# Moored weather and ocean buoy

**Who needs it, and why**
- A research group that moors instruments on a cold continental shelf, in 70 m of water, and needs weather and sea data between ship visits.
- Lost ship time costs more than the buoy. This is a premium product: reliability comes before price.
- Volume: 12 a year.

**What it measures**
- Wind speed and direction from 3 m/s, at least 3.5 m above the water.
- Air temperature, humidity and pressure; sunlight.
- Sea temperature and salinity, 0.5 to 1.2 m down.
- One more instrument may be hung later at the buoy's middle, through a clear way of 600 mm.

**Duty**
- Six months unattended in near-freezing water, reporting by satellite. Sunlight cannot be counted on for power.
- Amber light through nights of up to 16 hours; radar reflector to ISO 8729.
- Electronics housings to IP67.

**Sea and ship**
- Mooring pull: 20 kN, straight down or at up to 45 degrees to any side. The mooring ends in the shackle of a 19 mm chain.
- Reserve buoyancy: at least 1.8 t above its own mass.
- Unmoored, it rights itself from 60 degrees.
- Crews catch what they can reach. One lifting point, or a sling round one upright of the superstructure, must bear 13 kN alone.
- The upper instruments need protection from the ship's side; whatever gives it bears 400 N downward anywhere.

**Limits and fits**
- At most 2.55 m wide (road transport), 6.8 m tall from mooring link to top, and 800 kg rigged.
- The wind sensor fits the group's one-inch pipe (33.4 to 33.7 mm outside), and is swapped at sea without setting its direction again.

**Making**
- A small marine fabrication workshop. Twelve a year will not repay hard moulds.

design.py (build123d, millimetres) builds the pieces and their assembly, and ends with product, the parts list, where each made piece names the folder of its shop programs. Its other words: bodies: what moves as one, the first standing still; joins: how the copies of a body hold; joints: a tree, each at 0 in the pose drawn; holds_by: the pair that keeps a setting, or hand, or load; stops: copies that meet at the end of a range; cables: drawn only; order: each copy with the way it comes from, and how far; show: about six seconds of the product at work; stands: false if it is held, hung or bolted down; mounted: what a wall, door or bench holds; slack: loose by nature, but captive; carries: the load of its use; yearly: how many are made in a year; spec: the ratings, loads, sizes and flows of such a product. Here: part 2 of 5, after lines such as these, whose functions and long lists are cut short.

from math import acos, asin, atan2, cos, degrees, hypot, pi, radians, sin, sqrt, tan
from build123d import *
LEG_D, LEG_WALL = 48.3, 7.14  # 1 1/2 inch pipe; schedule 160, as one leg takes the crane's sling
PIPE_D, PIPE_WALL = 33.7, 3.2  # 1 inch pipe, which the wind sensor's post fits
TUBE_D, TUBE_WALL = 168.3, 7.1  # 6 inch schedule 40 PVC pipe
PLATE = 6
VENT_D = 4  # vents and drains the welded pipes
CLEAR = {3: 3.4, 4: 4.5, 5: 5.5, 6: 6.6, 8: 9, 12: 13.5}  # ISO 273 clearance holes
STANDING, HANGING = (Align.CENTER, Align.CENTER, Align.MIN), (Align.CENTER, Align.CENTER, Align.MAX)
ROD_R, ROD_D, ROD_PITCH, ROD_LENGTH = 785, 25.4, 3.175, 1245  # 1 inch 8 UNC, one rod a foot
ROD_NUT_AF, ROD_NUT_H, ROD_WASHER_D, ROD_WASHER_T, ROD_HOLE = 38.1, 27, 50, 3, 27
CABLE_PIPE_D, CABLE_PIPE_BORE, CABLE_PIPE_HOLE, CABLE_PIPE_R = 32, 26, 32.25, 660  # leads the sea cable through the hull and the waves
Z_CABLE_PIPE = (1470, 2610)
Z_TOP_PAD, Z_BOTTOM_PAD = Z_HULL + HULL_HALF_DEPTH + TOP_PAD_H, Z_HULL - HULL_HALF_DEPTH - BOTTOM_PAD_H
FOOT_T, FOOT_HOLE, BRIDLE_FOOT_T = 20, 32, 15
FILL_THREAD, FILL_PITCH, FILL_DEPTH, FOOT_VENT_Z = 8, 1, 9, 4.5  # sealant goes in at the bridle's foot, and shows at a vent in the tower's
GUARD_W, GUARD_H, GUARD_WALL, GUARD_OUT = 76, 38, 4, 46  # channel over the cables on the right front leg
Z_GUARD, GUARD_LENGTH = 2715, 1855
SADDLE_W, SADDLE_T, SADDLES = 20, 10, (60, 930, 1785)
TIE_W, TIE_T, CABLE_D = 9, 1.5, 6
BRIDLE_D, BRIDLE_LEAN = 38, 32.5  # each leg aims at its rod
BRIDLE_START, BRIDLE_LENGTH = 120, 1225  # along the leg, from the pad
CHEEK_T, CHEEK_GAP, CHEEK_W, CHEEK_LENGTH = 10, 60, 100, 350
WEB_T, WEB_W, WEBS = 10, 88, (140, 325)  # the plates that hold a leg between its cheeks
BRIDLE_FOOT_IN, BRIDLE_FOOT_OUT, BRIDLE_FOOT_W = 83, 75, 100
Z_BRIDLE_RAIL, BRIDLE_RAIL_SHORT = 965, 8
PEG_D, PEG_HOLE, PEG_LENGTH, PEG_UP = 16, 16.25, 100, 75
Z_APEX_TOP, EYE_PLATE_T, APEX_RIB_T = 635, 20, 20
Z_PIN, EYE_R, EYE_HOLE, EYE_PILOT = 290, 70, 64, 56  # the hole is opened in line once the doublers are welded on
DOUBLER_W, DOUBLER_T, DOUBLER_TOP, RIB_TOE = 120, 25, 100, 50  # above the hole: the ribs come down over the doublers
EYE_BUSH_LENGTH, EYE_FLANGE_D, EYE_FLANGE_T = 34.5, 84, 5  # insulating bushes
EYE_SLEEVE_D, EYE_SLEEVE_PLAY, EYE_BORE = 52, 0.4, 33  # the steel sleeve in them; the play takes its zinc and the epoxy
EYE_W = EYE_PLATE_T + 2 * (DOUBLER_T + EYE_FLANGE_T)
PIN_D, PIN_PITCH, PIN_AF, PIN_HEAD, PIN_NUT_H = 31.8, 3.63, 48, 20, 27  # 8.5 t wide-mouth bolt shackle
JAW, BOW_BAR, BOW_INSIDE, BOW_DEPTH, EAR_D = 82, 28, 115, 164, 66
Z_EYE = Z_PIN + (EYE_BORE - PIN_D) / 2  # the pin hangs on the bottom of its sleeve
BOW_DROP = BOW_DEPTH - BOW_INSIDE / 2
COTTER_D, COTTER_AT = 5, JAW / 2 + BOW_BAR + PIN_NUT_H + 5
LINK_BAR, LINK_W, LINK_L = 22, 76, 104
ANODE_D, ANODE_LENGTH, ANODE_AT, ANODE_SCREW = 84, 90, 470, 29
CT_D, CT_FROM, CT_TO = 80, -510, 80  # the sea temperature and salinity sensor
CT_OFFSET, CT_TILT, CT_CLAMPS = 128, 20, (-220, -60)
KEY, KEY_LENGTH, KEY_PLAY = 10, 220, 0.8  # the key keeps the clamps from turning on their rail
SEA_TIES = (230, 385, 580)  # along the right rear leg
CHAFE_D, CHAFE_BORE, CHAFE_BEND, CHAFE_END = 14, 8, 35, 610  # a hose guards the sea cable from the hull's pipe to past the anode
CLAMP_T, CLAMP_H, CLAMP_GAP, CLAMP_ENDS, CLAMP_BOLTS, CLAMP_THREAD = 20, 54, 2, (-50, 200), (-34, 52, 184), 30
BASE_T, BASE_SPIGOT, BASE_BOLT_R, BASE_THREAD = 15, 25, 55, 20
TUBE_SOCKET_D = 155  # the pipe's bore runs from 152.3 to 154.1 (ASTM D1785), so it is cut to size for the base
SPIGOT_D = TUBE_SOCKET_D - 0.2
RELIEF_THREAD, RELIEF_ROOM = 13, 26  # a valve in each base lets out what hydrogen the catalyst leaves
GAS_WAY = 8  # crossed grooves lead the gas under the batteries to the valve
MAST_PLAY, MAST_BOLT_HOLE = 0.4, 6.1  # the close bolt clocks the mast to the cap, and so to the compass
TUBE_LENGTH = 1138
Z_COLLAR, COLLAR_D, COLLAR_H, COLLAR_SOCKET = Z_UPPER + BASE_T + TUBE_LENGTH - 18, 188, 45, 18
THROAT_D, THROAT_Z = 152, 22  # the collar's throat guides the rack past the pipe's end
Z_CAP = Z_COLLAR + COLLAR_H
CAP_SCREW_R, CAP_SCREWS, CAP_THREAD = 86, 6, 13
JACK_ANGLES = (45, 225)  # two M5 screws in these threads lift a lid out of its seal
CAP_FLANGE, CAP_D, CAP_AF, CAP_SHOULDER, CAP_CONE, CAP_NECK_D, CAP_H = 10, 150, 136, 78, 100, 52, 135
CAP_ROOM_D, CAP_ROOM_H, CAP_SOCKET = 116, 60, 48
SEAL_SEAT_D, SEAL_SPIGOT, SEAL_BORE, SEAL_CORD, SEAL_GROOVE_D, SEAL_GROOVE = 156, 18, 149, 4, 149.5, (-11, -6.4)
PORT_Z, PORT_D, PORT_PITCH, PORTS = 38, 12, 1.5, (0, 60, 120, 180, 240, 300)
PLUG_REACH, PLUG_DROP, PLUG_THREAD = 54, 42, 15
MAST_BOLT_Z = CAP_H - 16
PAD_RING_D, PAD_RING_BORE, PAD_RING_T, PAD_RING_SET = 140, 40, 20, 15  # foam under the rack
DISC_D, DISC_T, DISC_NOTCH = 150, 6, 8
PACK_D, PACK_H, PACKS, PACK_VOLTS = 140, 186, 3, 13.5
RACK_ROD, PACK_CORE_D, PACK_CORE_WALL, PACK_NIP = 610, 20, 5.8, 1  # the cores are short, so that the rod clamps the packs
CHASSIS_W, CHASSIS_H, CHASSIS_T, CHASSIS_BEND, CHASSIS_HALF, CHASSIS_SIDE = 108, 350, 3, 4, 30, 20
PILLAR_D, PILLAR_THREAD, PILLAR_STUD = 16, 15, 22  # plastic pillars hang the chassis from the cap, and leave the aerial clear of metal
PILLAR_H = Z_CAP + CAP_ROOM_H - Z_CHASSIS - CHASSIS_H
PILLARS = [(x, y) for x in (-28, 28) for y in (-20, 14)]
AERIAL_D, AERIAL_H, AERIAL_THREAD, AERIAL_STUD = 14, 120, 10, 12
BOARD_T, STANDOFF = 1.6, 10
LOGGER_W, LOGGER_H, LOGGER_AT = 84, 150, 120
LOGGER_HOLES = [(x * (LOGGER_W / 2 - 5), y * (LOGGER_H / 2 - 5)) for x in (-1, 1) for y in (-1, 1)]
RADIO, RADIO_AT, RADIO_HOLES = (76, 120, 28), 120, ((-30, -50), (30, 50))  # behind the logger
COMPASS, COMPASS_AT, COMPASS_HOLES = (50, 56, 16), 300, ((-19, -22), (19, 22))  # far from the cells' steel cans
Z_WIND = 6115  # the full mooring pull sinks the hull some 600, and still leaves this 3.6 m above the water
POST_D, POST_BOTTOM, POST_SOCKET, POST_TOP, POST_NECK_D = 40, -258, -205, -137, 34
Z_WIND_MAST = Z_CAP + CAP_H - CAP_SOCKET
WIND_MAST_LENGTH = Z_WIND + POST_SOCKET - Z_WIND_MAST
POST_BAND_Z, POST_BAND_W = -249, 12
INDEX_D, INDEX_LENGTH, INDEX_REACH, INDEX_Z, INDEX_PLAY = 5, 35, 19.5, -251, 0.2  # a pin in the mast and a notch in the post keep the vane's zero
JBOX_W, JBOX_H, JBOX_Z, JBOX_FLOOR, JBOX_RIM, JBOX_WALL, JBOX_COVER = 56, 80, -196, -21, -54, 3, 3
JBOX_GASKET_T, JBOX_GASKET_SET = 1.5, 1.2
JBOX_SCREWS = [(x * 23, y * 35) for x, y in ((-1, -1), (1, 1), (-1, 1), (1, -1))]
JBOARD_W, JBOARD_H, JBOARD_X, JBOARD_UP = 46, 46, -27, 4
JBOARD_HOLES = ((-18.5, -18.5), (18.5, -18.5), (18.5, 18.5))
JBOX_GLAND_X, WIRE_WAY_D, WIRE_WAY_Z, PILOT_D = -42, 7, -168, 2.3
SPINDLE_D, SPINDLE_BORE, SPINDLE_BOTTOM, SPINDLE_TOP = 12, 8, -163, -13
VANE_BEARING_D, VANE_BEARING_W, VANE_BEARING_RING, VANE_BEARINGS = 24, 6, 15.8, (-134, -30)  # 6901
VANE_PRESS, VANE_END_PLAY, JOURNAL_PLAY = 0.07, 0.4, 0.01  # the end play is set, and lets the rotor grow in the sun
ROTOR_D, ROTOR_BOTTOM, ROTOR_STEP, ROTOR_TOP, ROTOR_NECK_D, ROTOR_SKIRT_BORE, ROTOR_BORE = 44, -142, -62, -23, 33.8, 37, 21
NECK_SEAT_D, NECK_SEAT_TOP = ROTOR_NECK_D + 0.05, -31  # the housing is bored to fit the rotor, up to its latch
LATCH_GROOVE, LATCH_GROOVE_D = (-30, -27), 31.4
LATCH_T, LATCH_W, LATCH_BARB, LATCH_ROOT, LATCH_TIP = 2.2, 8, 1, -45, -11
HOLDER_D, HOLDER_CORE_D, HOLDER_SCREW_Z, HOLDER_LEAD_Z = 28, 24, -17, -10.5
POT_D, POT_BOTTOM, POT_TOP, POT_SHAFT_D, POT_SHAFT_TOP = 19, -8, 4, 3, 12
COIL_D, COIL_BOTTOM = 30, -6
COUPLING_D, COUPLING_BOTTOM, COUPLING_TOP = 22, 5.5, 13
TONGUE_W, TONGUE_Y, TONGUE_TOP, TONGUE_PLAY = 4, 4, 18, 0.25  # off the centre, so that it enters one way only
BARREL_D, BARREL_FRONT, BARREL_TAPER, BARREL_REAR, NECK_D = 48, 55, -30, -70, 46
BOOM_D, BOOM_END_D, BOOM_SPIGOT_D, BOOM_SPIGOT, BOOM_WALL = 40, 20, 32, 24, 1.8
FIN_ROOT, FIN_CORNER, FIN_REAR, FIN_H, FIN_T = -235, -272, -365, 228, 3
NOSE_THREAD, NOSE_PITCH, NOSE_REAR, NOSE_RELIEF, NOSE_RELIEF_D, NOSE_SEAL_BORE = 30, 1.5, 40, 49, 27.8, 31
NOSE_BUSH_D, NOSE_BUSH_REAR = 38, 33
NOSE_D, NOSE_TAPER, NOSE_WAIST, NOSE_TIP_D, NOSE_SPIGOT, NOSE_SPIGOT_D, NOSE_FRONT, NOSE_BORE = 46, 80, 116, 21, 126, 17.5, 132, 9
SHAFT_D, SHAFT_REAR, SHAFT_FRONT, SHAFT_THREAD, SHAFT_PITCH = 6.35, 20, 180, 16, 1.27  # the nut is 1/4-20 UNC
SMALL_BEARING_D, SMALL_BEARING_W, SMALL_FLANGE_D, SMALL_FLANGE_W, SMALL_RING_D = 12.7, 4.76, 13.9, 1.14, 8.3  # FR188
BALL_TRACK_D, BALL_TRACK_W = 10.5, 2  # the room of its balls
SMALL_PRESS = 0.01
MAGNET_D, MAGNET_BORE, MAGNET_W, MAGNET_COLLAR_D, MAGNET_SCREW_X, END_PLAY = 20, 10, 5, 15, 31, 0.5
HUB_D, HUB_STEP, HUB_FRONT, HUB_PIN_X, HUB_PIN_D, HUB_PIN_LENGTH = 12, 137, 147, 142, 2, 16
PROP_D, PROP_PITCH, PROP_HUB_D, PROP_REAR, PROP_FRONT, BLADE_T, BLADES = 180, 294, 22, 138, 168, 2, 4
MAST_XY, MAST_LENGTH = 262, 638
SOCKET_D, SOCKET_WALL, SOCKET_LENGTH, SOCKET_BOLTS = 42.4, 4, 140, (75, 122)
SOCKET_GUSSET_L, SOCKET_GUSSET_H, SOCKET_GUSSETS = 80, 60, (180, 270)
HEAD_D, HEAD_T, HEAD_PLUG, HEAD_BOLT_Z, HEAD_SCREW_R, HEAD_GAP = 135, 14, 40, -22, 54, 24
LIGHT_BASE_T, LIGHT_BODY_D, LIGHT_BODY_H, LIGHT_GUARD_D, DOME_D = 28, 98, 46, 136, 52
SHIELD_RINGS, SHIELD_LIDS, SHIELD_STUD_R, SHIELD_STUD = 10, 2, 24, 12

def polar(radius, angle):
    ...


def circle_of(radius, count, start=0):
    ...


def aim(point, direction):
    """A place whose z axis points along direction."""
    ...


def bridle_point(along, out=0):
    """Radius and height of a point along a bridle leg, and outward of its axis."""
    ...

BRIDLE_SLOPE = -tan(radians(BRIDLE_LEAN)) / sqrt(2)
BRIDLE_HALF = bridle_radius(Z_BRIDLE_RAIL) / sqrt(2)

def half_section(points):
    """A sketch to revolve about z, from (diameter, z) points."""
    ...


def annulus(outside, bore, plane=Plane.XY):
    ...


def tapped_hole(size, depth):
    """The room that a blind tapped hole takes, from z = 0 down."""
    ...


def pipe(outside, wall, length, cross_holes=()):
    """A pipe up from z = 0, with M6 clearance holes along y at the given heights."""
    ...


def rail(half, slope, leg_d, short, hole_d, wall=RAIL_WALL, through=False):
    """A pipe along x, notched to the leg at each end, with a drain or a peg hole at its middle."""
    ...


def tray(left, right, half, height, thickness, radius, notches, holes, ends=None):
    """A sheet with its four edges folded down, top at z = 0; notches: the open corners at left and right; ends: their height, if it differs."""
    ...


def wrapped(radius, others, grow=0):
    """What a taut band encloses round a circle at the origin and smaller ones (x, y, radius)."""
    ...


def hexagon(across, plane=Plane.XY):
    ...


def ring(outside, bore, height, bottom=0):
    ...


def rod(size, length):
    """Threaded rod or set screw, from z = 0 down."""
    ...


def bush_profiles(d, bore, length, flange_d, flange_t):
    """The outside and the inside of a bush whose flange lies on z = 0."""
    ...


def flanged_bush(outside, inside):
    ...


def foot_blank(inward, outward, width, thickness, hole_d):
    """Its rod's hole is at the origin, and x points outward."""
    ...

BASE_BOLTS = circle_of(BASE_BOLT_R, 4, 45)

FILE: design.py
def make_socket_gusset():
    """From the socket's foot: x outward, y up."""
    with BuildPart() as part:
        with BuildSketch():
            Polygon((8, 0), (SOCKET_GUSSET_L, 0), (SOCKET_GUSSET_L, 5), (5, SOCKET_GUSSET_H), (0, SOCKET_GUSSET_H), (0, 8), align=None)
        extrude(amount=PLATE / 2, both=True)
    return part.part


def make_cable_guard():
    """Its back lies at y = 0."""
    with BuildPart() as part:
        with BuildSketch():
            Rectangle(GUARD_W, GUARD_H, align=(Align.CENTER, Align.MIN))
            with Locations((0, GUARD_WALL)):
                Rectangle(GUARD_W - 2 * GUARD_WALL, GUARD_H, align=(Align.CENTER, Align.MIN), mode=Mode.SUBTRACT)
        extrude(amount=GUARD_LENGTH)
    return part.part


def make_guard_saddle():
    with BuildPart() as part:
        with BuildSketch():
            Rectangle(GUARD_OUT - GUARD_WALL, SADDLE_W, align=(Align.MIN, Align.CENTER))
            Circle(LEG_D / 2, mode=Mode.SUBTRACT)
        extrude(amount=SADDLE_T)
    return part.part


def make_guard_band():
    tips = [(GUARD_OUT - GUARD_H + 0.1, side * (GUARD_W / 2 - 0.1), 0.2) for side in (-1, 1)]
    with BuildPart() as part:
        for grow, mode in ((TIE_T, Mode.ADD), (0, Mode.SUBTRACT)):
            with BuildSketch():
                add(wrapped(LEG_D / 2, tips, grow))
                with Locations((GUARD_OUT - GUARD_H, 0)):
                    Rectangle(GUARD_H + grow, GUARD_W + 2 * grow, align=(Align.MIN, Align.CENTER))
            extrude(amount=TIE_W / 2, both=True, mode=mode)
        with Locations((GUARD_OUT + 4, -20, 0)):
            Box(6, 9, TIE_W + 3)
    return part.part


# ================================================================ bridle and mooring
def make_bridle_leg():
    return rod(BRIDLE_D, BRIDLE_LENGTH)


def bridle_foot_blank():
    return foot_blank(BRIDLE_FOOT_IN, BRIDLE_FOOT_OUT, BRIDLE_FOOT_W, BRIDLE_FOOT_T, ROD_HOLE)


FILL_PORT = aim((BRIDLE_FOOT_OUT, 0, BRIDLE_FOOT_T / 2), (1, 0, 0))


def make_bridle_foot():
    with BuildPart() as part:
        add(bridle_foot_blank())
        with Locations(FILL_PORT):
            Cylinder(FILL_THREAD / 2, FILL_DEPTH, align=HANGING, mode=Mode.SUBTRACT)
            Cylinder((FILL_THREAD - FILL_PITCH) / 2, BRIDLE_FOOT_OUT, align=HANGING, mode=Mode.SUBTRACT)
    return part.part


def make_foot_cheek():
    """From the middle of the pad's face: x outward, y up."""
    s, c = sin(radians(BRIDLE_LEAN)), cos(radians(BRIDLE_LEAN))
    half = CHEEK_W / 2
    corners = [((BRIDLE_FOOT_T + half * s) / c, -half), (CHEEK_LENGTH, -half), (CHEEK_LENGTH, half), ((BRIDLE_FOOT_T - half * s) / c, half)]
    with BuildPart() as part:
        with BuildSketch() as outline:
            Polygon(*[Vector(bridle_point(*corner)) - Vector(ROD_R, Z_BOTTOM_PAD) for corner in corners], align=None)
            fillet(outline.vertices().sort_by(Axis.Y)[:2], 15)
        extrude(amount=CHEEK_T / 2, both=True)
    return part.part


def make_foot_web():
    with BuildPart() as part:
        with BuildSketch():
            Rectangle(WEB_W, CHEEK_GAP)
            Circle(BRIDLE_D / 2 + 0.2, mode=Mode.SUBTRACT)
        extrude(amount=WEB_T)
    return part.part


def make_bridle_rail():
    return rail(BRIDLE_HALF, BRIDLE_SLOPE, BRIDLE_D, BRIDLE_RAIL_SHORT, PEG_HOLE, through=True)


def make_rail_peg():
    return rod(PEG_D, PEG_LENGTH)


def apex_edge():
    """Where a leg lies on an apex plate, from the eye: the edge's top, its end at the leg's tip, and the shoulder under that tip."""
    inside, end = -BRIDLE_D / 2, BRIDLE_START + BRIDLE_LENGTH
    top = (Z_BOTTOM_PAD - Z_APEX_TOP - inside * sin(radians(BRIDLE_LEAN))) / cos(radians(BRIDLE_LEAN))
    return [Vector(bridle_point(*point)) - Vector(0, Z_EYE) for point in ((top, inside), (end, inside), (end, 8))]


def make_eye_plate(hole=EYE_HOLE):
    top, tip, shoulder = apex_edge()
    side = [Vector(EYE_R, 0), shoulder, tip, top]
    with BuildPart() as part:
        with BuildSketch():
            Polygon(*side, *[(-p.X, p.Y) for p in side[::-1]], align=None)
            Circle(EYE_R)
            Circle(hole / 2, mode=Mode.SUBTRACT)
        extrude(amount=EYE_PLATE_T / 2, both=True)
    return part.part


def make_apex_rib():
    top, tip, shoulder = apex_edge()
    plate, doubler, step = EYE_PLATE_T / 2, EYE_PLATE_T / 2 + DOUBLER_T, DOUBLER_TOP + 1
    with BuildPart() as part:
        with BuildSketch():
            Polygon((plate, step), (doubler, step), (doubler, RIB_TOE), (doubler + 8, RIB_TOE), shoulder, tip, top, (plate, top.Y), align=None)
        extrude(amount=APEX_RIB_T / 2, both=True)
    return part.part


def make_eye_doubler(hole=EYE_HOLE):
    with BuildPart() as part:
        with BuildSketch():
            with Locations((0, (DOUBLER_TOP - DOUBLER_W / 2) / 2)):
                SlotOverall(DOUBLER_TOP + DOUBLER_W / 2, DOUBLER_W, rotation=90)
            Circle(hole / 2, mode=Mode.SUBTRACT)
        extrude(amount=DOUBLER_T)
    return part.part


EYE_BUSH = bush_profiles(EYE_HOLE - 0.2, EYE_SLEEVE_D + EYE_SLEEVE_PLAY, EYE_BUSH_LENGTH, EYE_FLANGE_D, EYE_FLANGE_T)
EYE_SLEEVE_ENDS = [[(d + 2 * chamfer, EYE_W / 2), (d, EYE_W / 2 - 1)] for d, chamfer in ((EYE_SLEEVE_D, -1), (EYE_BORE, 1))]


def make_eye_bush():
    """It parts the galvanised mooring from the bridle and its anodes. Nothing turns in it, and the full pull at 45 degrees to the side presses its mouth with 40 MPa."""
    return flanged_bush(*EYE_BUSH)


def make_eye_sleeve():
    """It takes the pin's wear, and spreads a side pull over the whole length of both bushes."""
    outside, inside = (end + [(d, -z) for d, z in end[::-1]] for end in EYE_SLEEVE_ENDS)
    return flanged_bush(outside, inside)


def make_shackle_bow():
    """It hangs from its pin, which lies along y."""
    radius, ear = (BOW_INSIDE + BOW_BAR) / 2, (JAW + BOW_BAR) / 2 + 0.5
    leave = degrees(atan2(BOW_DROP, ear) - acos(radius / hypot(BOW_DROP, ear)))
    y, z = polar(radius, leave)
    with BuildPart() as part:
        with BuildLine(Plane.YZ) as path:
            Line((ear, 0), (y, z - BOW_DROP))
            ThreePointArc((y, z - BOW_DROP), (0, -BOW_DROP - radius), (-y, z - BOW_DROP))
            Line((-y, z - BOW_DROP), (-ear, 0))
        with BuildSketch(Plane(path.wire() @ 0, z_dir=path.wire() % 0)):
            Circle(BOW_BAR / 2)
        sweep(path=path.wire())
        with Locations(*[aim((0, side * JAW / 2, 0), (0, side, 0)) for side in (-1, 1)]):
            Cylinder(EAR_D / 2, BOW_BAR, align=STANDING)
            with Locations((0, 0, BOW_BAR)):
                Cylinder(PIN_AF * 0.6, BOW_BAR, align=STANDING, mode=Mode.SUBTRACT)
        with Locations(Rot(90, 0, 0)):
            Cylinder(PIN_D / 2 + 0.2, 4 * JAW, mode=Mode.SUBTRACT)
    return part.part


def make_shackle_pin():
    head = JAW / 2 + BOW_BAR
    with BuildPart() as part:
        extrude(hexagon(PIN_AF, Plane.XY.offset(-head)), -PIN_HEAD)
        with Locations((0, 0, -head)):
            Cylinder(PIN_D / 2, head + COTTER_AT + 9, align=STANDING)
        with Locations(aim((0, 0, COTTER_AT), (1, 0, 0))):
            Cylinder(COTTER_D / 2, 2 * PIN_D, mode=Mode.SUBTRACT)
    return part.part


def make_cotter_pin():
    with BuildPart() as part:
        Cylinder(COTTER_D / 2 - 0.2, 50, align=HANGING)
        with Locations(Pos(0, 0, 4) * Rot(90, 0, 0)):
            Cylinder(5, 4)
            Cylinder(2.5, 5, mode=Mode.SUBTRACT)
    return part.part


def make_mooring_link():
    """Its origin is where it bears on the shackle; the chain is shackled to its other end."""
    with BuildPart() as part:
        with BuildSketch(Plane.XZ) as slot:
            with Locations((0, -LINK_L / 2)):
                SlotOverall(LINK_L + LINK_BAR, LINK_W + LINK_BAR, rotation=90)
        path = slot.sketch.wire()
        with BuildSketch(Plane(path @ 0, z_dir=path % 0)) as bar:
            Circle(LINK_BAR / 2)
        sweep(bar.sketch, path)
    return part.part


ANODE_SEAT = 14


def anode_half(hole_d):
    """It lies on the +y side of its leg."""
    half = ANODE_LENGTH / 2
    with BuildPart() as part:
        revolve(half_section([(BRIDLE_D, -half), (ANODE_D - 26, -half), (ANODE_D, 24 - half), (ANODE_D, half - 24), (ANODE_D - 26, half), (BRIDLE_D, half)]), Axis.Z)
        split(bisect_by=Plane((0, 0.5, 0), z_dir=(0, 1, 0)))
        with Locations(*[aim((side * ANODE_SCREW, ANODE_SEAT, 0), (0, 1, 0)) for side in (-1, 1)]):
            Cylinder(hole_d / 2, ANODE_D, mode=Mode.SUBTRACT)
            Cylinder(6.5, ANODE_D, align=STANDING, mode=Mode.SUBTRACT)
    return part.part


def chafe_line():
    """The hose's middle, in the plane of its leg: x outward, y up the leg. It lies on the leg at each tie, and rides over the lower web and the anode."""
    s, c = sin(radians(BRIDLE_LEAN)), cos(radians(BRIDLE_LEAN))
    on_leg, on_web, on_anode = ((d + CHAFE_D) / 2 for d in (BRIDLE_D, WEB_W, ANODE_D))
    inward, down = ROD_R - CABLE_PIPE_R, Z_BOTTOM_PAD - Z_CABLE_PIPE[0] + 5
    start = Vector(down * s - inward * c, -down * c - inward * s)
    levels = [(SEA_TIES[0], 14, on_leg), (WEBS[1] - WEB_T / 2, 16, on_web), (SEA_TIES[1], 14, on_leg), (ANODE_AT, 28, on_anode)]
    corners = [(-off, -along - side * half) for along, half, off in levels for side in (-1, 1)]
    with BuildLine() as line:
        FilletPolyline(start, start + Vector(s, -c) * 30, *corners, (-on_leg, 14 - SEA_TIES[2]), (-on_leg, -CHAFE_END), radius=CHAFE_BEND)
    return line.wire()


def make_chafe_hose():
    path = chafe_line()
    with BuildPart() as part:
        sweep(annulus(CHAFE_D, CHAFE_BORE, Plane(path @ 0, z_dir=path % 0)), path)
    return part.part


def make_clamp_key():
    with BuildPart() as part:
        Box(KEY, KEY, KEY_LENGTH)
    return part.part


def clamp_blank():
    """One of two halves that close on the bridle's rail at x = 0 and on the sensor."""
    with BuildPart() as part:
        with BuildSketch() as outline:
            with Locations((CLAMP_ENDS[0], CLAMP_GAP / 2)):
                Rectangle(CLAMP_ENDS[1] - CLAMP_ENDS[0], CLAMP_H - CLAMP_GAP / 2, align=(Align.MIN, Align.MIN))
            fillet(outline.vertices().group_by(Axis.Y)[-1], 6)
            Circle(PIPE_D / 2, mode=Mode.SUBTRACT)
            Rectangle(KEY + KEY_PLAY, PIPE_D + 2 * (KEY + KEY_PLAY), mode=Mode.SUBTRACT)
            with Locations((CT_OFFSET, 0)):
                Circle(CT_D / 2, mode=Mode.SUBTRACT)
        extrude(amount=CLAMP_T / 2, both=True)
    return part.part


def make_clamp_cap():
    with BuildPart() as part:
        add(clamp_blank())
        with Locations(*[aim((x, CLAMP_H, 0), (0, 1, 0)) for x in CLAMP_BOLTS]):
            Hole(CLEAR[8] / 2)
    return part.part


def make_clamp_base():
    with BuildPart() as part:
        add(clamp_blank())
        with Locations(*[aim((x, CLAMP_GAP / 2, 0), (0, -1, 0)) for x in CLAMP_BOLTS]):
            add(tapped_hole(8, CLAMP_THREAD), mode=Mode.SUBTRACT)
    return part.part


def make_sea_sensor():
    """Its guarded cell is at one end, its connector at the other."""
    with BuildPart() as part:
        revolve(half_section([(0, CT_FROM), (CT_D - 16, CT_FROM), (CT_D - 16, CT_FROM + 130), (CT_D, CT_FROM + 140), (CT_D, CT_TO - 4),
                              (CT_D - 8, CT_TO), (20, CT_TO), (20, CT_TO + 35), (10, CT_TO + 50), (0, CT_TO + 50)]), Axis.Z)
        with Locations(*[aim((0, 0, CT_FROM + z), (1, 0, 0)) for z in (30, 65, 100)]):
            Cylinder(10, 2 * CT_D, mode=Mode.SUBTRACT)
    return part.part


# ================================================================ electronics tube
BASE_OUTSIDE = [(TUBE_D - 2, 0), (TUBE_D, 1), (TUBE_D, BASE_T), (SPIGOT_D, BASE_T), (SPIGOT_D, BASE_T + BASE_SPIGOT - 2), (SPIGOT_D - 2, BASE_T + BASE_SPIGOT)]


def make_tube_base():
    """Closes the electronics tube, and the lantern's can."""
    with BuildPart() as part:
        revolve(half_section([(0, 0), *BASE_OUTSIDE, (0, BASE_T + BASE_SPIGOT)]), Axis.Z)
        with Locations(*[aim((x, y, 0), (0, 0, -1)) for x, y in BASE_BOLTS]):
            add(tapped_hole(8, BASE_THREAD), mode=Mode.SUBTRACT)
        Cylinder(PORT_D / 2, RELIEF_THREAD, align=STANDING, mode=Mode.SUBTRACT)
        Hole((PORT_D - PORT_PITCH) / 2)
        with Locations(*[Pos(0, 0, BASE_T + BASE_SPIGOT) * Rot(0, 0, turn) for turn in (0, 90)]):
            Box(TUBE_D, GAS_WAY, GAS_WAY, align=HANGING, mode=Mode.SUBTRACT)
    return part.part


def make_relief_valve():
    with BuildPart() as part:
        extrude(hexagon(17), 8)
        Cylinder(7, 13, align=STANDING)
        Cylinder(PORT_D / 2, 10, align=HANGING)
    return part.part


def make_electronics_tube():
    with BuildPart() as part:
        add(pipe(TUBE_D, TUBE_WALL, TUBE_LENGTH))
        Cylinder(TUBE_SOCKET_D / 2, BASE_SPIGOT + 1, align=STANDING, mode=Mode.SUBTRACT)
    return part.part


COLLAR_OUTSIDE = [(COLLAR_D - 10, 0), (COLLAR_D, 14), (COLLAR_D, COLLAR_H - 0.5), (COLLAR_D - 1, COLLAR_H)]
COLLAR_INSIDE = [(TUBE_D + 2, 0), (TUBE_D + 0.3, 1), (TUBE_D + 0.3, COLLAR_SOCKET), (TUBE_SOCKET_D, COLLAR_SOCKET), (THROAT_D, THROAT_Z),
                 (SEAL_SEAT_D, COLLAR_H - SEAL_SPIGOT), (SEAL_SEAT_D, COLLAR_H - 3), (SEAL_SEAT_D + 2, COLLAR_H)]
CAP_SCREW_PLACES = circle_of(CAP_SCREW_R, CAP_SCREWS, 30)
CAP_JACKS = [polar(CAP_SCREW_R, a) for a in JACK_ANGLES]


def make_tube_collar():
    with BuildPart() as part:
        revolve(half_section(COLLAR_OUTSIDE + COLLAR_INSIDE[::-1]), Axis.Z)
        with Locations(*[(x, y, COLLAR_H) for x, y in CAP_SCREW_PLACES]):
            add(tapped_hole(5, CAP_THREAD), mode=Mode.SUBTRACT)
    return part.part


SEAL_SPIGOT_D = SEAL_SEAT_D - 0.35
SEAL_OUTSIDE = [(SEAL_SPIGOT_D - 2, -SEAL_SPIGOT), (SEAL_SPIGOT_D, 2.5 - SEAL_SPIGOT), (SEAL_SPIGOT_D, 0)]
CAP_OUTSIDE = [*SEAL_OUTSIDE, (COLLAR_D, 0), (COLLAR_D, CAP_FLANGE - 1), (COLLAR_D - 2, CAP_FLANGE), (CAP_D, CAP_FLANGE), (CAP_D, CAP_SHOULDER - 8),
               (CAP_D - 16, CAP_SHOULDER), (CAP_NECK_D + 22, CAP_SHOULDER + 6), (CAP_NECK_D, CAP_CONE), (CAP_NECK_D, CAP_H - 4), (CAP_NECK_D - 8, CAP_H)]
CAP_ROOM = [(CAP_ROOM_D + 2, -SEAL_SPIGOT), (CAP_ROOM_D, 1 - SEAL_SPIGOT), (CAP_ROOM_D, CAP_ROOM_H)]
CAP_MAST_BORE = [(PIPE_D + 2, CAP_H), (PIPE_D + MAST_PLAY, CAP_H - 1), (PIPE_D + MAST_PLAY, CAP_H - CAP_SOCKET)]
STUD_THREAD, CAP_DRAIN_Z = PILLAR_STUD / 2, CAP_H - CAP_SOCKET + VENT_D


def seal_groove():
    return annulus(TUBE_D, SEAL_GROOVE_D, Plane.XY.offset(SEAL_GROOVE[0]))


def make_tube_cap():
    with BuildPart() as part:
        revolve(half_section([(0, CAP_ROOM_H), *CAP_ROOM[::-1], *CAP_OUTSIDE, *CAP_MAST_BORE, (0, CAP_H - CAP_SOCKET)]), Axis.Z)
        extrude(seal_groove(), SEAL_GROOVE[1] - SEAL_GROOVE[0], mode=Mode.SUBTRACT)
        with Locations(*[Rot(0, 0, a) * Pos(CAP_AF / 2, 0, CAP_FLANGE) for a in PORTS]):
            Box(20, 80, CAP_H, align=(Align.MIN, Align.CENTER, Align.MIN), mode=Mode.SUBTRACT)  # a seat for each connector
        with Locations(*[Rot(0, 0, a) * aim((CAP_AF / 2, 0, PORT_Z), (1, 0, 0)) for a in PORTS]):
            Cylinder(PORT_D / 2, 20, align=HANGING, mode=Mode.SUBTRACT)
        with Locations(*CAP_SCREW_PLACES):
            Cylinder(CLEAR[5] / 2, 2 * CAP_FLANGE + 2, mode=Mode.SUBTRACT)
        with Locations(*CAP_JACKS):
            Cylinder(2.5, 2 * CAP_FLANGE + 2, mode=Mode.SUBTRACT)
        with Locations(aim((0, 0, MAST_BOLT_Z), (0, 1, 0))):
            Cylinder(MAST_BOLT_HOLE / 2, CAP_D, mode=Mode.SUBTRACT)
        with Locations(aim((0, 0, CAP_DRAIN_Z), (0, 1, 0))):
            Cylinder(VENT_D / 2, CAP_D, align=STANDING, mode=Mode.SUBTRACT)  # drains the mast's socket
        with Locations(*[aim((x, y, CAP_ROOM_H), (0, 0, -1)) for x, y in PILLARS]):
            add(tapped_hole(5, STUD_THREAD + 2), mode=Mode.SUBTRACT)
    return part.part


def make_bulkhead_connector():
    with BuildPart() as part:
        extrude(hexagon(19), 7)
        Cylinder(PORT_D / 2, 11, align=HANGING)
        Cylinder(PLUG_THREAD / 2, 28, align=STANDING)
    return part.part


def make_angled_plug():
    """On its connector's axis; the cable leaves toward +x."""
    with BuildPart() as part:
        revolve(half_section([(PLUG_THREAD, 9), (21, 9), (21, 34), (19, 38), (19, PLUG_REACH + 7), (13, PLUG_REACH + 10), (0, PLUG_REACH + 10),
                              (0, 28), (PLUG_THREAD, 28)]), Axis.Z)
        with Locations(aim((0, 0, PLUG_REACH), (1, 0, 0))):
            Cone(8, 5, PLUG_DROP, align=STANDING)
    return part.part


def make_vent_plug():
    with BuildPart() as part:
        Cylinder(9.5, 5, align=STANDING)
        extrude(hexagon(17, Plane.XY.offset(5)), 12)
        Cylinder(PORT_D / 2, 10, align=HANGING)
    return part.part


def make_foam_ring():
    return ring(PAD_RING_D, PAD_RING_BORE, PAD_RING_T)


def make_rack_disc():
    with BuildPart() as part:
        with BuildSketch():
            Circle(DISC_D / 2)
            Circle(CLEAR[8] / 2, mode=Mode.SUBTRACT)
            with Locations((0, -DISC_D / 2)):
                SlotOverall(5 * DISC_NOTCH, 2 * DISC_NOTCH, mode=Mode.SUBTRACT)  # way for the packs' leads
        extrude(amount=DISC_T)
    return part.part


def make_pack_core():
    """Cemented into a pack, it centres that on the rack's rod."""
    return pipe(PACK_CORE_D, PACK_CORE_WALL, PACK_H - PACK_NIP)


def on_chassis(height):
    """On the chassis' inner face, z toward the tube's axis."""
    return Pos(0, CHASSIS_HALF - CHASSIS_T, height) * Rot(90, 0, 0)


def behind_chassis(height):
    """On the chassis' outer face, z toward the tube's wall."""
    return on_chassis(height) * Rot(0, 180, 0) * Pos(0, 0, CHASSIS_T)


CHASSIS_HOLES = [face * Pos(*hole) for face, holes in ((on_chassis(LOGGER_AT), LOGGER_HOLES), (on_chassis(COMPASS_AT), COMPASS_HOLES),
                                                       (behind_chassis(RADIO_AT), RADIO_HOLES)) for hole in holes]


def make_rack_chassis():
    """An upright tray: its sides keep it from bowing under the packs, and its top is the aerial's ground."""
    notch = CHASSIS_BEND + 2 * CHASSIS_T
    with BuildPart() as part:
        with Locations(Plane((0, CHASSIS_HALF, 0), x_dir=(0, 0, 1), z_dir=(0, 1, 0)).location):
            add(tray(0, CHASSIS_H, CHASSIS_W / 2, CHASSIS_SIDE, CHASSIS_T, CHASSIS_BEND, (notch, notch), [], ends=2 * CHASSIS_HALF))
        Cylinder(CLEAR[8] / 2, 4 * CHASSIS_T, mode=Mode.SUBTRACT)
        with Locations((0, 0, CHASSIS_H)):
            Cylinder(AERIAL_THREAD / 2 + 0.25, 4 * CHASSIS_T, mode=Mode.SUBTRACT)
            with Locations(*PILLARS):
                Cylinder(CLEAR[5] / 2, 4 * CHASSIS_T, mode=Mode.SUBTRACT)
        with Locations(*CHASSIS_HOLES):
            Cylinder(CLEAR[3] / 2, 4 * CHASSIS_T, mode=Mode.SUBTRACT)
    return part.part


def make_rack_pillar():
    with BuildPart() as part:
        Cylinder(PILLAR_D / 2, PILLAR_H, align=STANDING)
        with Locations(aim((0, 0, 0), (0, 0, -1)), aim((0, 0, PILLAR_H), (0, 0, 1))):
            add(tapped_hole(5, PILLAR_THREAD), mode=Mode.SUBTRACT)
    return part.part


BOARD_HOLE, BOARD_CORNER = 3.2, 3


def board(width, height, holes):
    with BuildPart() as part:
        with BuildSketch():
            RectangleRounded(width, height, BOARD_CORNER)
            with Locations(*holes):
                Circle(BOARD_HOLE / 2, mode=Mode.SUBTRACT)
        extrude(amount=BOARD_T)
    return part.part


def make_logger_board():
    return board(LOGGER_W, LOGGER_H, LOGGER_HOLES)


def make_aerial():
    """It stands on z = 0, and sends through the plastic tube."""
    with BuildPart() as part:
        extrude(hexagon(17), 8)
        Cylinder(AERIAL_D / 2, AERIAL_H, align=STANDING)
        fillet(part.edges().sort_by(Axis.Z)[-1], 4)
        Cylinder(AERIAL_THREAD / 2, AERIAL_STUD, align=HANGING)
    return part.part


WIND_MAST_BOLT, WIND_MAST_INDEX = Z_CAP + MAST_BOLT_Z - Z_WIND_MAST, Z_WIND + INDEX_Z - Z_WIND_MAST


def make_wind_mast():
    with BuildPart() as part:
        add(pipe(PIPE_D, PIPE_WALL, WIND_MAST_LENGTH))
        with Locations(aim((0, 0, WIND_MAST_BOLT), (0, 1, 0))):
            Cylinder(MAST_BOLT_HOLE / 2, 2 * PIPE_D, mode=Mode.SUBTRACT)
        with Locations(aim((0, 0, WIND_MAST_INDEX), (1, 0, 0))):
            Cylinder(INDEX_D / 2, 2 * PIPE_D, mode=Mode.SUBTRACT)
        with Locations(aim((0, 0, VENT_D), (0, 1, 0))):
            Cylinder(VENT_D / 2, PIPE_D, align=STANDING, mode=Mode.SUBTRACT)
    return part.part


# ================================================================ wind sensor
def on_junction_box(x, up=0):
    """A plane across the junction box, z out of its mouth."""
    return Plane((x, 0, JBOX_Z + up), x_dir=(0, -1, 0), z_dir=(-1, 0, 0))

def flared_slot(middle, width, mouth, end):
    """A slot's section across y, with a lead-in at its mouth, which is below."""
    side = [(width / 2 + 1, mouth), (width / 2, mouth + 1), (width / 2, end)]
    with BuildSketch(Plane.YZ) as section:
        Polygon(*[(middle + y, z) for y, z in side], *[(middle - y, z) for y, z in side[::-1]], align=None)
    return section.sketch


def make_mounting_post():
    with BuildPart() as part:
        revolve(half_section([(0, POST_BOTTOM), (POST_D, POST_BOTTOM), (POST_D, ROTOR_BOTTOM - 10), (POST_NECK_D, ROTOR_BOTTOM - 4), (POST_NECK_D, POST_TOP),
                              (VANE_BEARING_RING, POST_TOP), (VANE_BEARING_RING, VANE_BEARINGS[0]), (0, VANE_BEARINGS[0])]), Axis.Z)
        with BuildSketch(on_junction_box(JBOX_FLOOR + JBOX_WALL + 2)):
            RectangleRounded(JBOX_W, JBOX_H, 5)
        extrude(amount=JBOX_FLOOR + JBOX_WALL + 2 - JBOX_RIM)
        with BuildSketch(on_junction_box(JBOX_FLOOR)):
            RectangleRounded(JBOX_W - 2 * JBOX_WALL, JBOX_H - 2 * JBOX_WALL, 2)
            with Locations(*JBOX_SCREWS):
                Circle(4.5, mode=Mode.SUBTRACT)
        extrude(amount=JBOX_FLOOR - JBOX_RIM, mode=Mode.SUBTRACT)
        with Locations(on_junction_box(JBOARD_X, JBOARD_UP).location):
            with Locations(*JBOARD_HOLES):
                Cylinder(3.5, JBOX_FLOOR - JBOARD_X, align=HANGING)
                Cylinder(PILOT_D / 2, 9, align=HANGING, mode=Mode.SUBTRACT)
        with Locations(on_junction_box(JBOX_RIM).location):
            with Locations(*JBOX_SCREWS):
                Cylinder(PILOT_D / 2, 12, align=HANGING, mode=Mode.SUBTRACT)
        with Locations((JBOX_GLAND_X, 0, JBOX_Z - JBOX_H / 2)):
            Cylinder(6.2, 4 * JBOX_WALL, mode=Mode.SUBTRACT)
        mast, spindle = PIPE_D + MAST_PLAY, SPINDLE_D + 0.35
        revolve(half_section([(0, POST_BOTTOM), (mast + 2, POST_BOTTOM), (mast, POST_BOTTOM + 1), (mast, POST_SOCKET), (mast - 8, POST_SOCKET),
                              (mast - 8, WIRE_WAY_Z - 12), (SPINDLE_BORE, WIRE_WAY_Z - 5), (SPINDLE_BORE, SPINDLE_BOTTOM), (spindle, SPINDLE_BOTTOM),
                              (spindle, VANE_BEARINGS[0]), (0, VANE_BEARINGS[0])]), Axis.Z, mode=Mode.SUBTRACT)
        with Locations(aim((0, 0, WIRE_WAY_Z), (-1, 0, 0))):
            Cylinder(WIRE_WAY_D / 2, 2 - JBOX_FLOOR, align=STANDING, mode=Mode.SUBTRACT)
        with Locations((0, 0, POST_BOTTOM)):
            Box(2, 2 * POST_D, 40, align=STANDING, mode=Mode.SUBTRACT)  # the band clamp draws these slits shut
        extrude(flared_slot(0, INDEX_D + INDEX_PLAY, POST_BOTTOM, INDEX_Z + INDEX_D), POST_D, dir=(-1, 0, 0), mode=Mode.SUBTRACT)
    return part.part


def make_junction_cover():
    with BuildPart() as part:
        with BuildSketch():
            RectangleRounded(JBOX_W, JBOX_H, 5)
            with Locations(*JBOX_SCREWS):
                Circle(CLEAR[3] / 2, mode=Mode.SUBTRACT)
        extrude(amount=JBOX_COVER)
    return part.part


def make_junction_gasket():
    with BuildPart() as part:
        with BuildSketch():
            RectangleRounded(JBOX_W, JBOX_H, 5)
            RectangleRounded(JBOX_W - 2 * JBOX_WALL, JBOX_H - 2 * JBOX_WALL, 2, mode=Mode.SUBTRACT)
            with Locations(*JBOX_SCREWS):
                Circle(4.5)
                Circle(CLEAR[3] / 2, mode=Mode.SUBTRACT)
        extrude(amount=JBOX_GASKET_T)
    return part.part


def make_junction_board():
    return board(JBOARD_W, JBOARD_H, JBOARD_HOLES)


def make_band_clamp():
    with BuildPart() as part:
        extrude(annulus(POST_D + 1.4, POST_D), POST_BAND_W / 2, both=True)
        with Locations(aim((POST_D / 2 + 4.5, 0, 0), (0, 1, 0))):
            Cylinder(4.3, 18)
            with Locations((0, 0, 11)):
                Cylinder(3.5, 5)
    return part.part


def make_vane_spindle():
    return ring(SPINDLE_D - JOURNAL_PLAY, SPINDLE_BORE, SPINDLE_TOP - SPINDLE_BOTTOM, SPINDLE_BOTTOM)


ROTOR_OUTSIDE = [(ROTOR_D - 1, ROTOR_BOTTOM), (ROTOR_D, ROTOR_BOTTOM + 0.5), (ROTOR_D, ROTOR_STEP), (ROTOR_NECK_D, ROTOR_STEP),
                 (ROTOR_NECK_D, ROTOR_TOP - 2), (ROTOR_NECK_D - 2.4, ROTOR_TOP)]
VANE_SEAT_D = VANE_BEARING_D - VANE_PRESS
ROTOR_LOWER_BORE = [(ROTOR_SKIRT_BORE, ROTOR_BOTTOM), (ROTOR_SKIRT_BORE, VANE_BEARINGS[0] - 1), (VANE_BEARING_D + 1, VANE_BEARINGS[0] - 1),
                    (VANE_SEAT_D, VANE_BEARINGS[0] - 0.5), (VANE_SEAT_D, VANE_BEARINGS[0] + VANE_BEARING_W), (ROTOR_BORE, VANE_BEARINGS[0] + VANE_BEARING_W)]
ROTOR_UPPER_BORE = [(VANE_BEARING_D + 1, ROTOR_TOP), (VANE_SEAT_D, ROTOR_TOP - 0.5), (VANE_SEAT_D, VANE_BEARINGS[1]), (ROTOR_BORE, VANE_BEARINGS[1])]


def make_vane_rotor():
    with BuildPart() as part:
        revolve(half_section(ROTOR_OUTSIDE + ROTOR_UPPER_BORE + ROTOR_LOWER_BORE[::-1]), Axis.Z)
        extrude(annulus(ROTOR_D, LATCH_GROOVE_D, Plane.XY.offset(LATCH_GROOVE[0])), LATCH_GROOVE[1] - LATCH_GROOVE[0], mode=Mode.SUBTRACT)
    return part.part


HOLDER_BOTTOM = VANE_BEARINGS[1] + VANE_BEARING_W + VANE_END_PLAY
HOLDER_OUTSIDE = [(VANE_BEARING_RING, HOLDER_BOTTOM), (VANE_BEARING_RING, HOLDER_BOTTOM + 2), (HOLDER_D, HOLDER_BOTTOM + 2), (HOLDER_D, COIL_BOTTOM),
                  (HOLDER_CORE_D, COIL_BOTTOM), (HOLDER_CORE_D, POT_TOP - 0.5), (HOLDER_CORE_D - 1, POT_TOP)]
HOLDER_INSIDE = [(POT_D + 0.7, POT_TOP), (POT_D + 0.1, POT_TOP - 0.3), (POT_D + 0.1, POT_BOTTOM), (SPINDLE_D + 0.05, POT_BOTTOM), (SPINDLE_D + 0.05, HOLDER_BOTTOM)]
HOLDER_SCREWS, HOLDER_LEAD_D = (90, 180), 3


def make_transducer_holder():
    with BuildPart() as part:
        revolve(half_section(HOLDER_OUTSIDE + HOLDER_INSIDE), Axis.Z)
        with Locations(*[aim((0, 0, HOLDER_SCREW_Z), (*polar(1, a), 0)) for a in HOLDER_SCREWS]):
            Cylinder(1.5, HOLDER_D, align=STANDING, mode=Mode.SUBTRACT)
        with Locations(aim((0, 0, HOLDER_LEAD_Z), (0, -1, 0))):
            Cylinder(HOLDER_LEAD_D / 2, HOLDER_D, align=STANDING, mode=Mode.SUBTRACT)  # way for the coil's leads
    return part.part


def make_potentiometer():
    with BuildPart() as part:
        revolve(half_section([(0, POT_BOTTOM), (POT_D, POT_BOTTOM), (POT_D, POT_TOP), (POT_SHAFT_D + 0.1, POT_TOP), (POT_SHAFT_D + 0.1, -4), (0, -4)]), Axis.Z)
    return part.part


COUPLING_SCREW_Z, COUPLING_THREAD = 9, 13
COUPLING_BORE = POT_SHAFT_D + 0.05


def make_vane_coupling():
    """Its tongue takes the vane's angle from the housing's slot."""
    with BuildPart() as part:
        extrude(annulus(COUPLING_D, COUPLING_BORE, Plane.XY.offset(COUPLING_BOTTOM)), TONGUE_TOP - COUPLING_BOTTOM)
        with Locations(*[(0, TONGUE_Y + side * (TONGUE_W + COUPLING_D) / 2, COUPLING_TOP) for side in (-1, 1)]):
            Box(2 * COUPLING_D, COUPLING_D, COUPLING_D, align=STANDING, mode=Mode.SUBTRACT)
        with Locations(aim((COUPLING_D / 2, 0, COUPLING_SCREW_Z), (1, 0, 0))):
            add(tapped_hole(3, COUPLING_THREAD), mode=Mode.SUBTRACT)
    return part.part


def along_x(points):
    """A sketch to revolve about x, from (diameter, x) points."""
    with BuildSketch() as section:
        Polygon(*[(x, d / 2) for d, x in points], align=None)
    return section.sketch


def make_main_housing():
    neck_bore, latch = ROTOR_NECK_D + 0.3, ROTOR_NECK_D / 2 + 0.2
    with BuildPart() as part:
        revolve(along_x([(0, BARREL_REAR), (BOOM_D, BARREL_REAR), (BARREL_D, BARREL_TAPER), (BARREL_D, BARREL_FRONT - 1),
                         (NOSE_D, BARREL_FRONT), (0, BARREL_FRONT)]), Axis.X)
        with Locations(Rot(0, 0, 180)):
            Cylinder(NECK_D / 2, -ROTOR_STEP, align=HANGING)
        revolve(half_section([(0, ROTOR_STEP), (NECK_SEAT_D + 2, ROTOR_STEP), (NECK_SEAT_D, ROTOR_STEP + 1), (NECK_SEAT_D, NECK_SEAT_TOP), (neck_bore, NECK_SEAT_TOP),
                              (neck_bore, ROTOR_TOP + 2), (COIL_D + 3, ROTOR_TOP + 3), (COIL_D + 3, COUPLING_TOP - 4), (COIL_D - 6, COUPLING_TOP + 0.5),
                              (0, COUPLING_TOP + 0.5)]), Axis.Z, mode=Mode.SUBTRACT)
        extrude(flared_slot(TONGUE_Y, TONGUE_W + TONGUE_PLAY, COUPLING_TOP + 0.5, TONGUE_TOP + 0.5), COUPLING_D / 2 + 0.5, both=True, mode=Mode.SUBTRACT)
        seat = NOSE_BUSH_D + 0.3
        revolve(along_x([(0, 5), (NOSE_THREAD - 4, 5), (NOSE_THREAD - 4, NOSE_BUSH_REAR), (seat, NOSE_BUSH_REAR), (seat, BARREL_FRONT - 0.5),
                         (seat + 1, BARREL_FRONT), (0, BARREL_FRONT)]), Axis.X, mode=Mode.SUBTRACT)
        socket = BOOM_SPIGOT_D + 0.3
        revolve(along_x([(0, BARREL_REAR), (socket + 1, BARREL_REAR), (socket, BARREL_REAR + 0.5), (socket, -22), (0, -22)]), Axis.X, mode=Mode.SUBTRACT)
        # The latch: a tongue whose barb drops into the rotor's groove. With the nose cone off, a hook pulls its tip 3.3 forward, into the widening pocket.
        back, catch = latch + LATCH_T, LATCH_GROOVE[1] - 0.5
        with BuildSketch(Plane.XZ):
            Polygon((latch - 2, LATCH_ROOT), (back + 0.8, LATCH_ROOT), (back + 1.6, LATCH_GROOVE[1] + 1), (back + 4.6, LATCH_TIP), (latch - 2, LATCH_TIP + 6), align=None)
        extrude(amount=LATCH_W / 2 + 1, both=True, mode=Mode.SUBTRACT)
        with BuildSketch(Plane.XZ):
            Polygon((latch, LATCH_ROOT - 1), (back, LATCH_ROOT - 1), (back, LATCH_TIP), (latch, LATCH_TIP), (latch, catch),
                    (latch - LATCH_BARB, catch), (latch - LATCH_BARB, catch - 0.6), (latch, LATCH_GROOVE[0] + 0.2), align=None)
        extrude(amount=LATCH_W / 2, both=True)
    return part.part


NOSE_BUSH_MOUTH = [(NOSE_SEAL_BORE + 1, BARREL_FRONT), (NOSE_SEAL_BORE, BARREL_FRONT - 1), (NOSE_SEAL_BORE, NOSE_RELIEF + 1)]


def make_nose_bush():
    """Bonded into the housing, it gives the nose cone a cut thread and a smooth seat for its seal."""
    with BuildPart() as part:
        revolve(half_section([(NOSE_BUSH_D, NOSE_BUSH_REAR), (NOSE_BUSH_D, BARREL_FRONT), *NOSE_BUSH_MOUTH,
                              (NOSE_THREAD, NOSE_RELIEF + 1), (NOSE_THREAD, NOSE_BUSH_REAR)]), Axis.Z)
    return part.part


def make_tail():
    spigot, boom_end = BARREL_REAR + BOOM_SPIGOT, FIN_ROOT - 5
    with BuildPart() as part:
        revolve(along_x([(0, FIN_REAR + 25), (FIN_T + 2, FIN_REAR + 25), (BOOM_END_D, boom_end), (BOOM_D, BARREL_REAR), (BOOM_SPIGOT_D, BARREL_REAR),
                         (BOOM_SPIGOT_D, spigot - 1), (BOOM_SPIGOT_D - 2, spigot), (0, spigot)]), Axis.X)
        with BuildSketch(Plane.XZ) as fin:
            Polygon((FIN_REAR, -FIN_H / 2), (FIN_CORNER, -FIN_H / 2), (FIN_ROOT + 3, 0), (FIN_CORNER, FIN_H / 2), (FIN_REAR, FIN_H / 2), align=None)
            fillet(fin.vertices().filter_by_position(Axis.X, FIN_REAR - 1, FIN_CORNER + 1), 8)
        extrude(amount=FIN_T / 2, both=True)
        hollow = BOOM_SPIGOT_D - 2 * BOOM_WALL
        revolve(along_x([(0, spigot), (hollow, spigot), (hollow, BARREL_REAR - 4), (BOOM_D - 2 * BOOM_WALL - 1, BARREL_REAR - 10),
                         (BOOM_END_D - 2 * BOOM_WALL, boom_end + 10), (0, boom_end + 10)]), Axis.X, mode=Mode.SUBTRACT)
    return part.part


SMALL_SEAT, SMALL_SEAT_D = SMALL_BEARING_W - SMALL_FLANGE_W, SMALL_BEARING_D - SMALL_PRESS
NOSE_OUTSIDE = [(NOSE_THREAD - 2, NOSE_REAR), (NOSE_THREAD, NOSE_REAR + 1), (NOSE_THREAD, BARREL_FRONT), (NOSE_D, BARREL_FRONT), (NOSE_D, NOSE_TAPER),
                (NOSE_TIP_D + 6, NOSE_WAIST - 6), (NOSE_TIP_D, NOSE_WAIST), (NOSE_TIP_D, NOSE_SPIGOT), (NOSE_SPIGOT_D, NOSE_SPIGOT),
                (NOSE_SPIGOT_D, NOSE_FRONT - 0.5), (NOSE_SPIGOT_D - 1, NOSE_FRONT)]
NOSE_FRONT_SEAT = [(SMALL_SEAT_D, NOSE_FRONT), (SMALL_SEAT_D, NOSE_FRONT - SMALL_SEAT - 1), (NOSE_BORE, NOSE_FRONT - SMALL_SEAT - 1)]
NOSE_REAR_SEAT = [(SMALL_SEAT_D, NOSE_REAR), (SMALL_SEAT_D, NOSE_REAR + SMALL_SEAT + 1), (NOSE_BORE, NOSE_REAR + SMALL_SEAT + 1)]


def make_nose_cone():
    """Its weight balances the tail, so that the vane reads true when the buoy heels. Its spigot is knurled for the bearing cap."""
    with BuildPart() as part:
        revolve(half_section(NOSE_OUTSIDE + NOSE_FRONT_SEAT + NOSE_REAR_SEAT[::-1]), Axis.Z)
        extrude(annulus(NOSE_D, NOSE_RELIEF_D, Plane.XY.offset(NOSE_RELIEF)), BARREL_FRONT - NOSE_RELIEF, mode=Mode.SUBTRACT)
    return part.part


BEARING_CAP_FRONT = HUB_STEP - 1
BEARING_CAP_OUTSIDE = [(NOSE_TIP_D, NOSE_SPIGOT), (NOSE_TIP_D, BEARING_CAP_FRONT)]
BEARING_CAP_INSIDE = [(NOSE_SPIGOT_D - 0.06, NOSE_SPIGOT), (NOSE_SPIGOT_D - 0.06, BEARING_CAP_FRONT - 2),
                      (SMALL_RING_D + 1.2, BEARING_CAP_FRONT - 2), (SMALL_RING_D + 1.2, BEARING_CAP_FRONT)]


def make_bearing_cap():
    with BuildPart() as part:
        revolve(half_section(BEARING_CAP_OUTSIDE + BEARING_CAP_INSIDE[::-1]), Axis.Z)
    return part.part


BALL_TRACK = Plane.XY.offset(SMALL_BEARING_W / 2 - SMALL_FLANGE_W)


def make_small_outer_ring():
    """Its flange lies under z = 0."""
    with BuildPart() as part:
        revolve(half_section([(SMALL_RING_D + 0.2, -SMALL_FLANGE_W), (SMALL_FLANGE_D, -SMALL_FLANGE_W), (SMALL_FLANGE_D, 0), (SMALL_BEARING_D, 0),
                              (SMALL_BEARING_D, SMALL_SEAT), (SMALL_RING_D + 0.2, SMALL_SEAT)]), Axis.Z)
        extrude(annulus(BALL_TRACK_D + 0.1, SHAFT_D, BALL_TRACK), BALL_TRACK_W / 2 + 0.05, both=True, mode=Mode.SUBTRACT)
    return part.part


def make_small_inner_ring():
    with BuildPart() as part:
        add(ring(SMALL_RING_D, SHAFT_D, SMALL_BEARING_W, -SMALL_FLANGE_W))
        extrude(annulus(BALL_TRACK_D, SHAFT_D, BALL_TRACK), BALL_TRACK_W / 2, both=True)
    return part.part


JOURNAL_D, JOURNAL_END = SHAFT_D - JOURNAL_PLAY, SHAFT_FRONT - SHAFT_THREAD - 1


def make_propeller_shaft():
    with BuildPart() as part:
        revolve(half_section([(0, SHAFT_REAR), (SHAFT_D - 1, SHAFT_REAR), (JOURNAL_D, SHAFT_REAR + 0.5), (JOURNAL_D, JOURNAL_END), (SHAFT_D, JOURNAL_END),
                              (SHAFT_D, SHAFT_FRONT - 0.8), (SHAFT_D - 1.6, SHAFT_FRONT), (0, SHAFT_FRONT)]), Axis.Z)
        with Locations(aim((0, 0, HUB_PIN_X), (0, 1, 0))):
            Cylinder(HUB_PIN_D / 2, HUB_D, mode=Mode.SUBTRACT)
    return part.part


ON_SHAFT_BORE = SHAFT_D + 0.05
HUB_REAR, MAGNET_COLLAR_FRONT = NOSE_FRONT + SMALL_FLANGE_W, NOSE_REAR - SMALL_FLANGE_W - END_PLAY
HUB_OUTSIDE = [(SMALL_RING_D, HUB_REAR), (SMALL_RING_D, HUB_STEP), (HUB_D, HUB_STEP), (HUB_D, HUB_FRONT)]
MAGNET_COLLAR_OUTSIDE = [(MAGNET_BORE - 0.7, SHAFT_REAR), (MAGNET_BORE - 0.1, SHAFT_REAR + 0.3),
                         (MAGNET_BORE - 0.1, SHAFT_REAR + MAGNET_W), (MAGNET_COLLAR_D, SHAFT_REAR + MAGNET_W),
                         (MAGNET_COLLAR_D, MAGNET_COLLAR_FRONT - 2), (SMALL_RING_D, MAGNET_COLLAR_FRONT - 2), (SMALL_RING_D, MAGNET_COLLAR_FRONT)]


def shaft_collar(outside, hole_d, hole_z, through):
    with BuildPart() as part:
        revolve(half_section([(ON_SHAFT_BORE, outside[0][1]), *outside, (ON_SHAFT_BORE, outside[-1][1])]), Axis.Z)
        with Locations(aim((0, 0, hole_z), (0, 1, 0))):
            Cylinder(hole_d / 2, 30, align=Align.CENTER if through else STANDING, mode=Mode.SUBTRACT)
    return part.part


def make_propeller_hub():
    return shaft_collar(HUB_OUTSIDE, HUB_PIN_D, HUB_PIN_X, through=True)


def make_magnet_collar():
    return shaft_collar(MAGNET_COLLAR_OUTSIDE, 3, MAGNET_SCREW_X, through=False)


def propeller_blade():
    """A helicoid along x: one turn for each 294 mm of air. Both its edges end in a blunt land."""
    depth, root = PROP_FRONT - PROP_REAR - 2, PROP_HUB_D / 2 - 2
    twist = 360 * depth / PROP_PITCH
    tip_half = BLADE_T / 2 * hypot(1, pi * PROP_D / PROP_PITCH)
    with BuildPart() as part:
        for k in range(5):
            with BuildSketch(Plane.XY.offset(PROP_REAR + 1 + depth * k / 4).rotated((0, 0, twist * (k / 4 - 0.5)))):
                Polygon((root, -BLADE_T * 0.8), (PROP_D / 2, -tip_half), (PROP_D / 2, tip_half), (root, BLADE_T * 0.8), align=None)
        loft()
        with BuildSketch():
            Polygon((0, 0), polar(PROP_D, -twist / 2), polar(PROP_D, twist / 2), align=None)
        extrude(amount=PROP_FRONT, mode=Mode.INTERSECT)
    return part.part


def make_propeller():
    blade = propeller_blade()
    with BuildPart() as part:
        revolve(half_section([(0, PROP_REAR), (PROP_HUB_D, PROP_REAR), (PROP_HUB_D, PROP_FRONT - 0.6), (PROP_HUB_D - 1.2, PROP_FRONT), (0, PROP_FRONT)]), Axis.Z)
        with PolarLocations(0, BLADES):
            add(blade)
        Hole(SHAFT_D / 2 + 0.15)
        with Locations((0, 0, PROP_REAR)):
            Cylinder(HUB_D / 2 + 0.2, HUB_FRONT - PROP_REAR, align=STANDING, mode=Mode.SUBTRACT)
            Box(HUB_PIN_D + 0.3, HUB_PIN_LENGTH + 1, HUB_PIN_X + HUB_PIN_D - PROP_REAR, align=STANDING, mode=Mode.SUBTRACT)  # takes the drive pin
    return part.part


# ================================================================ light sensor
def make_second_mast():
    return pipe(PIPE_D, PIPE_WALL, MAST_LENGTH, [*SOCKET_BOLTS, MAST_LENGTH + HEAD_BOLT_Z])


HEAD_PLUG_D = PIPE_D - 2 * PIPE_WALL - 0.4
HEAD_OUTSIDE = [(HEAD_PLUG_D - 2, -HEAD_PLUG), (HEAD_PLUG_D, 1 - HEAD_PLUG), (HEAD_PLUG_D, 0), (HEAD_D - 2, 0), (HEAD_D, 1), (HEAD_D, HEAD_T - 1), (HEAD_D - 2, HEAD_T)]
HEAD_SCREWS = circle_of(HEAD_SCREW_R, 3, 30)


def make_head_plate():
    with BuildPart() as part:
        revolve(half_section([(0, -HEAD_PLUG), *HEAD_OUTSIDE, (0, HEAD_T)]), Axis.Z)
        with Locations(*HEAD_SCREWS):
            Hole(CLEAR[5] / 2)
        with Locations(aim((0, 0, HEAD_BOLT_Z), (0, 1, 0))):
            Cylinder(CLEAR[6] / 2, PIPE_D, mode=Mode.SUBTRACT)
    return part.part


def make_light_sensor_base():
    with BuildPart() as part:
        Cylinder(HEAD_D / 2, LIGHT_BASE_T, align=STANDING)
        chamfer(part.edges().filter_by(GeomType.CIRCLE), 2)
        with Locations(*HEAD_SCREWS):
            Cylinder(2.5, 16, align=STANDING, mode=Mode.SUBTRACT)
        with Locations(aim((0, 0, LIGHT_BASE_T / 2), (1, 0, 0))):
            Cylinder(7, HEAD_D / 2 + 18, align=STANDING)
    return part.part


def make_light_sensor_body():
    with BuildPart() as part:
        revolve(half_section([(0, 0), (LIGHT_BODY_D, 0), (LIGHT_BODY_D, LIGHT_BODY_H), (LIGHT_GUARD_D, LIGHT_BODY_H - 2), (LIGHT_GUARD_D, LIGHT_BODY_H),
                              (DOME_D + 8, LIGHT_BODY_H + 10), (0, LIGHT_BODY_H + 10)]), Axis.Z)
    return part.part


def make_light_sensor_dome():
    with BuildPart() as part:
        Sphere(DOME_D / 2, arc_size1=0, align=STANDING)
    return part.part


# ================================================================ air probe and shield
SHIELD_STUDS = circle_of(SHIELD_STUD_R, 3)
